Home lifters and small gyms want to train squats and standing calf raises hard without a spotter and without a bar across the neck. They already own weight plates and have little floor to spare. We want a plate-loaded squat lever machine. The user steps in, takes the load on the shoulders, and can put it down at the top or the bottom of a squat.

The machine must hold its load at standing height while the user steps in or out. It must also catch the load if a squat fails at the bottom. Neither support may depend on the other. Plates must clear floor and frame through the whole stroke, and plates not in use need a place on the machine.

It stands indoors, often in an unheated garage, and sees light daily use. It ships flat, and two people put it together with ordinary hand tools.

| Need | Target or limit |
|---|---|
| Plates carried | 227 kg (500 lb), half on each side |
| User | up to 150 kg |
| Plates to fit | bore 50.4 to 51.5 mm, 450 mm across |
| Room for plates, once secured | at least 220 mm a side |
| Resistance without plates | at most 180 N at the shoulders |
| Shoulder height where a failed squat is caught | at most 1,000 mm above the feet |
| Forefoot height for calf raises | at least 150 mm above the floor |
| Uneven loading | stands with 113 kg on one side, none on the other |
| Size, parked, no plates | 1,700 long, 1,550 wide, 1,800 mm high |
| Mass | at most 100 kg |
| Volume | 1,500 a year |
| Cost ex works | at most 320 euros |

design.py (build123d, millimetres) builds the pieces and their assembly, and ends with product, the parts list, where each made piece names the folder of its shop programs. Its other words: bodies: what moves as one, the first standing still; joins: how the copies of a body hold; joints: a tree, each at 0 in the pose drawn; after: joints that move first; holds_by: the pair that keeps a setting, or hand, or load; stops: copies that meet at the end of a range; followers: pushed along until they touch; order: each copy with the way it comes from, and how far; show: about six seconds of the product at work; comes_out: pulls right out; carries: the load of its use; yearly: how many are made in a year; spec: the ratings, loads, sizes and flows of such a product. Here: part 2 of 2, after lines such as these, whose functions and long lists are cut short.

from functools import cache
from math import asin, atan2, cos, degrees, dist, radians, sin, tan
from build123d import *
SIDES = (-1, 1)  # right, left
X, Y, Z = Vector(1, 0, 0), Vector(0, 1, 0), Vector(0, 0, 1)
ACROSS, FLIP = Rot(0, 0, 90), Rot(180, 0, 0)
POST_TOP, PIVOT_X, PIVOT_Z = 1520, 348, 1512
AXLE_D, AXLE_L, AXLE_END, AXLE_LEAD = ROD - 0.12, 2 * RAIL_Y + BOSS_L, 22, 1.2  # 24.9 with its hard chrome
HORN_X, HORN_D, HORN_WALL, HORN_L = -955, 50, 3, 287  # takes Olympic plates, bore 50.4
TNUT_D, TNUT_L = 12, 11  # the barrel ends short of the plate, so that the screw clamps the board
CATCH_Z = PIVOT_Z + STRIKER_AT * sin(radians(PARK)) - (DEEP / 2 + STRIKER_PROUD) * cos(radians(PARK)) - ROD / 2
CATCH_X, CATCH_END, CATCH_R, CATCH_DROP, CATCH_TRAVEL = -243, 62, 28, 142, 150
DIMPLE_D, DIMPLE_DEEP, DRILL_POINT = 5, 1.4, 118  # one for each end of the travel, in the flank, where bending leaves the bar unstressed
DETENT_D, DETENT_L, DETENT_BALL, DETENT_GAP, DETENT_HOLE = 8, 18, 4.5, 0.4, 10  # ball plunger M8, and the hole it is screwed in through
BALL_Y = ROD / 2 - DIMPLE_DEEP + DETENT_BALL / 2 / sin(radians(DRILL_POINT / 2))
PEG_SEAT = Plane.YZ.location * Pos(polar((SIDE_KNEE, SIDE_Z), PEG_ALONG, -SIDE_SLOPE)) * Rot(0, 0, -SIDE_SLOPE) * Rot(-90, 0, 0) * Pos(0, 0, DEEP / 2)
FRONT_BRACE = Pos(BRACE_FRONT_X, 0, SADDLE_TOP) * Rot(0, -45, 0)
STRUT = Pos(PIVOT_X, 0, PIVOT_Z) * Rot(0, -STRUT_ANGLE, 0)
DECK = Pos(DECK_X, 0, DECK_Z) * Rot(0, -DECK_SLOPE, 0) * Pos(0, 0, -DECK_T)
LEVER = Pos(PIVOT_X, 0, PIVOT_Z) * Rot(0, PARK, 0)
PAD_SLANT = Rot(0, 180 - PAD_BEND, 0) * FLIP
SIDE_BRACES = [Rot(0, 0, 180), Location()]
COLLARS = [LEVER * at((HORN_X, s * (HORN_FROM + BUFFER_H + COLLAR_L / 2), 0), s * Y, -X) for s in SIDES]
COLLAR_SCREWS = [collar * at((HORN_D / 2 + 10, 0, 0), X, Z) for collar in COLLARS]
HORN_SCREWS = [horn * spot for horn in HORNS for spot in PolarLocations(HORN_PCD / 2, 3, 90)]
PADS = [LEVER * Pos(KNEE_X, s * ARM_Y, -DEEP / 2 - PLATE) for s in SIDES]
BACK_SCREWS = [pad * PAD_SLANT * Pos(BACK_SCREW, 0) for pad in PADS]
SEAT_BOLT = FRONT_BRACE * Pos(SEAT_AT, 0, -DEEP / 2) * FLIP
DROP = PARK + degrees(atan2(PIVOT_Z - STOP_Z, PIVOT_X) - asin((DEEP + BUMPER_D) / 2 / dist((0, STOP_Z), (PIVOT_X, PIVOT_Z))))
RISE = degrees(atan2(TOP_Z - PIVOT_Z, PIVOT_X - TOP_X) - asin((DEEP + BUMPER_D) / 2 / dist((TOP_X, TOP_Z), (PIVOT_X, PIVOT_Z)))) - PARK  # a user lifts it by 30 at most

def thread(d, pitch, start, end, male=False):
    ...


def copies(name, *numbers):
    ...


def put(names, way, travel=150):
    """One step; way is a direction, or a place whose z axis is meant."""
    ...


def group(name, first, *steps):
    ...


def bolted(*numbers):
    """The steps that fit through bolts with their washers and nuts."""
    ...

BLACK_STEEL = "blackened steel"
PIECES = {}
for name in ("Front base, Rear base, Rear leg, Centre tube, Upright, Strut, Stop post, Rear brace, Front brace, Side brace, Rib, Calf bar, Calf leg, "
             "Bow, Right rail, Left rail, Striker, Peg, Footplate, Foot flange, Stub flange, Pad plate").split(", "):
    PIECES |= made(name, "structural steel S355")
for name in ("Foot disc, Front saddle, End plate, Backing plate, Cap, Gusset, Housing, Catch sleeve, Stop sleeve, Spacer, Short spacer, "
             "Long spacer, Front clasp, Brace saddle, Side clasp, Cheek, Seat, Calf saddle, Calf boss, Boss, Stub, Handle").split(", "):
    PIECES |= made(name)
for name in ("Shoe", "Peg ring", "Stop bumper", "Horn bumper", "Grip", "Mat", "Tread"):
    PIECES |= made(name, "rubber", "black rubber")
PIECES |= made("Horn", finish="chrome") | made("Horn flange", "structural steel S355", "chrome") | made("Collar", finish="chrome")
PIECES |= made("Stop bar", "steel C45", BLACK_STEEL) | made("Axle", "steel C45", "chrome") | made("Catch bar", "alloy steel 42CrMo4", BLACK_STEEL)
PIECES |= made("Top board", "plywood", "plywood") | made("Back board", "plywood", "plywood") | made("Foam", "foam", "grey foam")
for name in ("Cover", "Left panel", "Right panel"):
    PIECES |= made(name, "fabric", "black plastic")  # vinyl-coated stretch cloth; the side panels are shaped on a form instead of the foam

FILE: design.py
# Bolts are class 8.8 and screws 10.9; those that have no lock nut carry a thread-locking patch
for name, standard in {"Frame bolt": "ISO4017 M12x110", "Foot bolt": "ISO4017 M12x90", "Seat bolt": "ISO4017 M12x65", "Washer": "ISO7089 M12", "Nut": "ISO7040 M12",
                       "Long screw": "ISO7380 M10x70", "Stop screw": "ISO7380 M10x40", "Horn screw": "ISO7380 M10x25", "Back screw": "ISO7380 M10x20",
                       "Axle screw": "ISO7380 M10x16", "Horn nut": "ISO7040 M10", "Calf washer": "ISO7089 M10", "Catch screw": "ISO4762 M6x10"}.items():
    PIECES[name] = {"bought": standard, "finish": BLACK_STEEL}

for name, size in {"Square plug": "50 x 50", "Oblong plug": "75 x 50", "Horn plug": "50 round", "Peg plug": "25 round"}.items():
    PIECES[name] = {"bought": f"ribbed tube plug {size}", "material": "LDPE", "finish": "black plastic"}
PLUNGER = {"bought": "spring ball plunger M8 x 18, 8 to 15 N", "material": "steel", "finish": BLACK_STEEL}
PIECES |= {
    "Axle washer": {"bought": "large washer ISO 7093 size 12", "material": "steel", "finish": BLACK_STEEL},
    "Bush": {"bought": "flanged sintered bronze bush 25 x 32 x 32", "material": "sintered bronze", "finish": "bronze"},
    "Liner": {"bought": "oiled sintered bronze bush 1 x 1-1/8 x 1 inch", "material": "sintered bronze", "finish": "bronze"},
    "Detent": PLUNGER | {"threads": [thread(DETENT_D, 1.25, 0, DETENT_L, True)]},
    "Detent ball": PLUNGER,
    "T-nut": {"bought": "pronged T-nut M10 x 11", "material": "steel", "finish": "zinc steel", "threads": [thread(10, 1.5, 1.5, -TNUT_L)]},
    "Wing screw": {"bought": "wing screw DIN 316 M6 x 10", "material": "steel", "finish": BLACK_STEEL, "threads": [thread(6, 1, 0, -10, True)]},
}
PIECES["Axle"]["threads"] = [thread(12, 1.75, s * (AXLE_L / 2 + AXLE_END), s * (AXLE_L / 2 + 1.5 * 1.75), True) for s in SIDES]

PAIR = (1, 2)
RAILS = ("Right rail-1", "Left rail-1")
WELDS = {  # MIG; the beads are not drawn
    "Front base-1": copies("Foot disc", 1, 2), "Rear base-1": ["Rear leg-1", *copies("Foot disc", 3, 4), *copies("Long spacer", *PAIR)],
    # The beads between rear leg and rear base lie in the grooves beside the base's corners, and are dressed flush
    "Rear leg-1": ["Foot disc-5", "Spacer-4"], "Centre tube-1": ["Front saddle-1", "End plate-1", "Spacer-3", "Calf boss-1"],
    "Upright-1": ["Foot flange-1", "Cap-1", "Strut-1", "Gusset-1", "Catch sleeve-1", "Stop sleeve-1", "Short spacer-1", *copies("Long spacer", 3, 4, 5), "Rear brace-1"],
    "Strut-1": ["Cap-2", "Gusset-1", "Housing-1", "Stop post-1"], "Stop post-1": ["Cap-3", "Stop sleeve-2", "Short spacer-2"],
    "Rear brace-1": ["Brace saddle-1"], "Front brace-1": ["Brace saddle-2", "Front clasp-1", "Spacer-1"],
    **{f"Side brace-{n}": [f"Brace saddle-{n + 2}", f"Side clasp-{n}", f"Peg-{n}"] for n in PAIR},
    "Footplate-1": [*copies("Rib", *PAIR), *copies("Cheek", *PAIR)], **{f"Cheek-{n}": ["Seat-1", *copies("Rib", *PAIR)] for n in PAIR},
    "Calf bar-1": ["Calf saddle-1", "Spacer-2", *copies("Calf leg", *PAIR)],
    # The rails are welded to the bow all round: above and below, the bead fills the groove beside the bow's corner
    "Bow-1": [*RAILS, "Striker-1", *copies("Stub", *PAIR), *copies("Pad plate", *PAIR)], **{rail: [f"Boss-{n}", "Striker-1"] for n, rail in zip(PAIR, RAILS)},
    **{f"Stub-{n}": [f"Stub flange-{n}", f"Handle-{n}"] for n in PAIR}, **{f"Horn-{n}": [f"Horn flange-{n}"] for n in PAIR},
}
JOINS = [[a, b, "weld"] for a, others in WELDS.items() for b in others]
JOINS += [[f"Shoe-{n}", f"Foot disc-{n}", "snap"] for n in range(1, 6)]
JOINS += [["Grip-3", "Catch bar-1", "press"], ["Mat-1", "Footplate-1", "glue"]]
for n, rail in zip(PAIR, RAILS):
    JOINS += [[f"{a}-{n}", f"{b}-{n}", "press"] for a, b in (("Peg ring", "Peg"), ("Peg plug", "Peg"), ("Grip", "Handle"), ("Horn plug", "Horn"), ("Horn bumper", "Horn"))]
    JOINS += [[f"{a}-{n}", b, "press"] for a, b in (("Bush", "Housing-1"), ("Liner", "Catch sleeve-1"), ("Stop bumper", "Stop bar-1"), ("Oblong plug", "Calf bar-1"), ("Square plug", "Bow-1"))]
    JOINS += [[f"Oblong plug-{n + 2}", f"Calf leg-{n}", "press"], [f"Square plug-{n + 2}", rail, "press"], [f"Tread-{n}", "Calf bar-1", "glue"],
              [f"Stop bumper-{n + 2}", "Stop bar-2", "press"]]
    JOINS += [[f"T-nut-{k}", f"{b}-{n}", "press"] for k, b in ((2 * n - 1, "Top board"), (2 * n, "Top board"), (n + 4, "Back board"))]
    JOINS += [[f"{a}-{n}", f"{b}-{n}", "glue"] for a in ("Foam", "Cover", "Left panel", "Right panel") for b in ("Top board", "Back board")]  # hems and flaps are stapled as well
    JOINS += [[f"Cover-{n}", f"{b}-{n}", "sew"] for b in ("Left panel", "Right panel")]

PER_SIDE = ("Boss, Axle washer, Axle screw, Stub, Stub flange, Handle, Grip, Horn flange, Horn, Horn plug, Horn bumper, "
            "Pad plate, Top board, Back board, Foam, Cover, Left panel, Right panel, Back screw")
ON_LEVER = ["Bow-1", *RAILS, "Striker-1", "Axle-1", *copies("Nut", 16, 17), *copies("Square plug", 1, 2, 3, 4), *copies("Long screw", 1, 2, 3, 4),
            *[c for name in PER_SIDE.split(", ") for c in copies(name, *PAIR)],
            *[c for name in ("Horn screw", "Horn nut", "T-nut") for c in copies(name, *range(1, 7))]]
UP, BACK = Plane(LEVER).z_dir, Plane(LEVER).x_dir
DECK_UP, BRACE_UP, STRUT_WAY = Plane(DECK).z_dir, Plane(FRONT_BRACE).z_dir, Plane(STRUT).x_dir

ORDER = [
    group("rear base", "Rear base-1", put("Long spacer-1, Long spacer-2", X), put("Rear leg-1", X), put("Spacer-4", Z),
          put("Foot disc-3, Foot disc-4, Foot disc-5", -Z), put("Shoe-3, Shoe-4, Shoe-5", -Z)),
    group("front base", "Front base-1", put("Foot disc-1, Foot disc-2", -Z), put("Shoe-1, Shoe-2", -Z)),
    group("centre", "Centre tube-1", put("Spacer-3, Calf boss-1", Z), put("Front saddle-1", -X), put("End plate-1", X)),
    group("upright", "Upright-1", put("Foot flange-1", -Z), put("Catch sleeve-1", -X), put("Stop sleeve-1, Long spacer-4, Long spacer-5", Y), put("Short spacer-1, Long spacer-3", -X),
          put("Cap-1", Z), put("Strut-1", X), put("Gusset-1", Y), put("Housing-1", Y), put("Cap-2", STRUT_WAY),
          put("Stop post-1", Z), put("Stop sleeve-2", Y), put("Short spacer-2", -X), put("Cap-3", Z),
          put("Rear brace-1", X), put("Brace saddle-1", -Z), put("Bush-1", -Y), put("Bush-2", Y), put("Liner-1", -X), put("Liner-2", X)),
    group("front brace", "Front brace-1", put("Spacer-1", BRACE_UP), put("Brace saddle-2", -Z), put("Front clasp-1", X)),
    group("footplate", "Footplate-1", put("Rib-1, Rib-2", -DECK_UP), put("Cheek-1, Cheek-2", -DECK_UP), put("Seat-1", -BRACE_UP), put("Mat-1", DECK_UP)),
    group("calf block", "Calf bar-1", put("Spacer-2", Z), put("Calf saddle-1, Calf leg-1, Calf leg-2", -Z), put("Oblong plug-1", -Y), put("Oblong plug-2", Y),
          put("Oblong plug-3, Oblong plug-4", -Z), put("Tread-1, Tread-2", Z)),
    group("lever", "Bow-1", put(", ".join(RAILS), BACK), put("Striker-1", -Z), put("Boss-1", -Y), put("Boss-2", Y),
          put("Pad plate-1, Pad plate-2", -UP), put("Stub-1", -Y), put("Stub-2", Y),
          put("Handle-1, Handle-2", BACK), put("Stub flange-1", -Y), put("Stub flange-2", Y), put("Square plug-1, Square plug-2", -BACK),
          put("Square plug-3, Square plug-4", BACK), put("Grip-1, Grip-2", BACK)),
    group("catch", "Catch bar-1", put("Grip-3", -Z), put("Catch screw-1", -Z)),
]
for n, s, side, pad in zip(PAIR, SIDES, SIDE_BRACES, PADS):
    ORDER += [
        group(f"side brace {n}", f"Side brace-{n}", put(f"Brace saddle-{n + 2}", -Z), put(f"Side clasp-{n}", -s * Y),
              *[put(f"{name}-{n}", side * PEG_SEAT, 250) for name in ("Peg", "Peg ring", "Peg plug")]),
        group(f"horn {n}", f"Horn-{n}", put(f"Horn flange-{n}", -s * Y), put(f"Horn plug-{n}", s * Y)),
        group(f"back board {n}", f"Back board-{n}", put(f"T-nut-{n + 4}", pad * PAD_SLANT * FLIP)),
        group(f"cover {n}", f"Cover-{n}", put(f"Left panel-{n}", Y), put(f"Right panel-{n}", -Y)),
        group(f"pad {n}", f"Top board-{n}", put(f"T-nut-{2 * n - 1}, T-nut-{2 * n}", -UP), put(f"Foam-{n}", -UP), put(f"@back board {n}", pad * PAD_SLANT), put(f"@cover {n}", -UP, 250)),
    ]
ORDER += [
    {"put": ["@rear base"]}, put("@front base", -X), put("@centre", Z), *bolted(1, 2, 3, 4),
    put("@upright", Z), put("Backing plate-1", -Z, 30), *bolted(14, 15, 5),
    {"put": ["@front brace"], "path": [[0, 0, 55], [-200, 0, 0]]}, *bolted(6, 7),
    *[{"put": [f"@side brace {n}"], "path": [[0, 0, 55], [0, 200 * s, 0]]} for n, s in zip(PAIR, SIDES)], *bolted(8, 9, 10, 11),
    put("Stop bar-1", Y, 250), put("Stop screw-1", -X), put("Stop bumper-1", -Y), put("Stop bumper-2", Y),
    put("@catch", -X), put("Catch screw-2", Z, 30), put("Detent-1, Detent ball-1", Y, 40),
    put("@footplate", BRACE_UP), *bolted(12, 13), put("Washer-31", SEAT_BOLT, 10), put("Seat bolt-1", SEAT_BOLT, 70),
    put("@calf block", Z), put("Calf washer-1", Z), put("Long screw-5", Z),
    put("@lever", Z, 250), put("Axle-1", Y, 300), put("Axle screw-1, Axle screw-2", -UP, 30),
    put("Stop bar-2", Y, 250), put("Stop screw-2", -X), put("Stop bumper-3", -Y), put("Stop bumper-4", Y),
]
for n, s in zip(PAIR, SIDES):
    ORDER += [
        put(f"Axle washer-{n}", s * Y), put(f"Nut-{n + 15}", s * Y), put(f"@horn {n}", s * Y),
        put(", ".join(copies("Horn screw", *range(3 * n - 2, 3 * n + 1))), s * Y, 30),
        *[{"put": [f"Horn nut-{k + 1}"], "path": [-s * Y * 20, Plane(HORN_SCREWS[k]).x_dir * 80]} for k in range(3 * n - 3, 3 * n)],
        put(f"Horn bumper-{n}", s * Y, 300), put(f"Collar-{n}", s * Y, 300), put(f"Wing screw-{n}", -BACK, 30),
        put(f"@pad {n}", -UP), put(f"Long screw-{2 * n - 1}, Long screw-{2 * n}", UP), put(f"Back screw-{n}", BACK_SCREWS[n - 1], 30),
    ]

product = {
    "name": "Lever squat and calf machine",
    "yearly": 1500,
    "pieces": PIECES,
    "bodies": {"frame": [], "lever": ON_LEVER, "catch": ["Catch bar-1", "Grip-3", *copies("Catch screw", *PAIR)], "ball": ["Detent ball-1"],
               **{f"collar {n}": [f"Collar-{n}"] for n in PAIR}, **{f"wing {n}": [f"Wing screw-{n}"] for n in PAIR}},
    "joins": JOINS,
    "joints": [
        {"name": "lift", "type": "hinge", "on": "frame", "moves": "lever", "at": [PIVOT_X, 0, PIVOT_Z], "axis": Y, "range": [-DROP, RISE],
         "after": {"catch": CATCH_TRAVEL}, "holds_by": ["Catch bar-1", "Striker-1"]},  # parked; with the catch back, the user's shoulders carry it
        # The round catch bar and the loosened collars can turn as well as slide; the hanging handle and the detent keep the bar plumb
        {"name": "catch", "type": "slide", "on": "frame", "moves": "catch", "at": [0, 0, CATCH_Z], "axis": X, "range": [0, CATCH_TRAVEL], "after": {"lift": 3},
         "holds_by": ["Detent ball-1", "Catch bar-1"]},
        {"name": "detent", "type": "slide", "on": "frame", "moves": "ball", "at": [0, BALL_Y, CATCH_Z], "axis": Y, "range": [0, DIMPLE_DEEP]},
        *[{"name": f"collar {n}", "type": "slide", "on": "lever", "moves": f"collar {n}", "at": place.position, "axis": s * Y, "range": [0, HORN_L], "comes_out": True,
           "after": {f"wing {n}": 360}, "holds_by": [f"Wing screw-{n}", f"Horn-{n}"]} for n, s, place in zip(PAIR, SIDES, COLLARS)],
        *[{"name": f"wing {n}", "type": "screw", "on": f"collar {n}", "moves": f"wing {n}", "at": place.position, "axis": -BACK, "pitch": 1, "range": [0, 2400], "comes_out": True}
          for n, place in zip(PAIR, COLLAR_SCREWS)],
    ],
    "followers": [{"joint": "detent", "between": ["Detent ball-1", "Catch bar-1"], "toward": -1}],
    "stops": [{"joint": "lift", "at": -DROP, "between": ["Right rail-1", "Stop bumper-1"]},
              {"joint": "lift", "at": RISE, "between": ["Right rail-1", "Stop bumper-3"]},
              {"joint": "catch", "at": 0, "between": ["Catch screw-2", "Catch sleeve-1"]},
              {"joint": "catch", "at": CATCH_TRAVEL, "between": ["Catch screw-1", "Catch sleeve-1"]}],
    "order": ORDER,
    "show": [{"move": {"lift": 5}, "seconds": 0.6}, {"move": {"catch": CATCH_TRAVEL}, "seconds": 0.6}, {"move": {"lift": -20}, "seconds": 1.2},
             {"move": {"lift": 12}, "seconds": 1.2}, {"move": {"lift": -20}, "seconds": 1.2}, {"move": {"lift": 5}, "seconds": 1.1},
             {"move": {"catch": 0}, "seconds": 0.6}, {"move": {"lift": 0}, "seconds": 0.5}],
    # 227 kg of plates; a user of 150 kg under the loaded lever
    "carries": [{"on": copies("Horn", *PAIR), "newtons": 2230}, {"on": ["Mat-1"], "newtons": 3700}, {"on": copies("Tread", *PAIR), "newtons": 3700}],
    "spec": {"size": [1508, 1369, 1697], "grams": 91500},
}
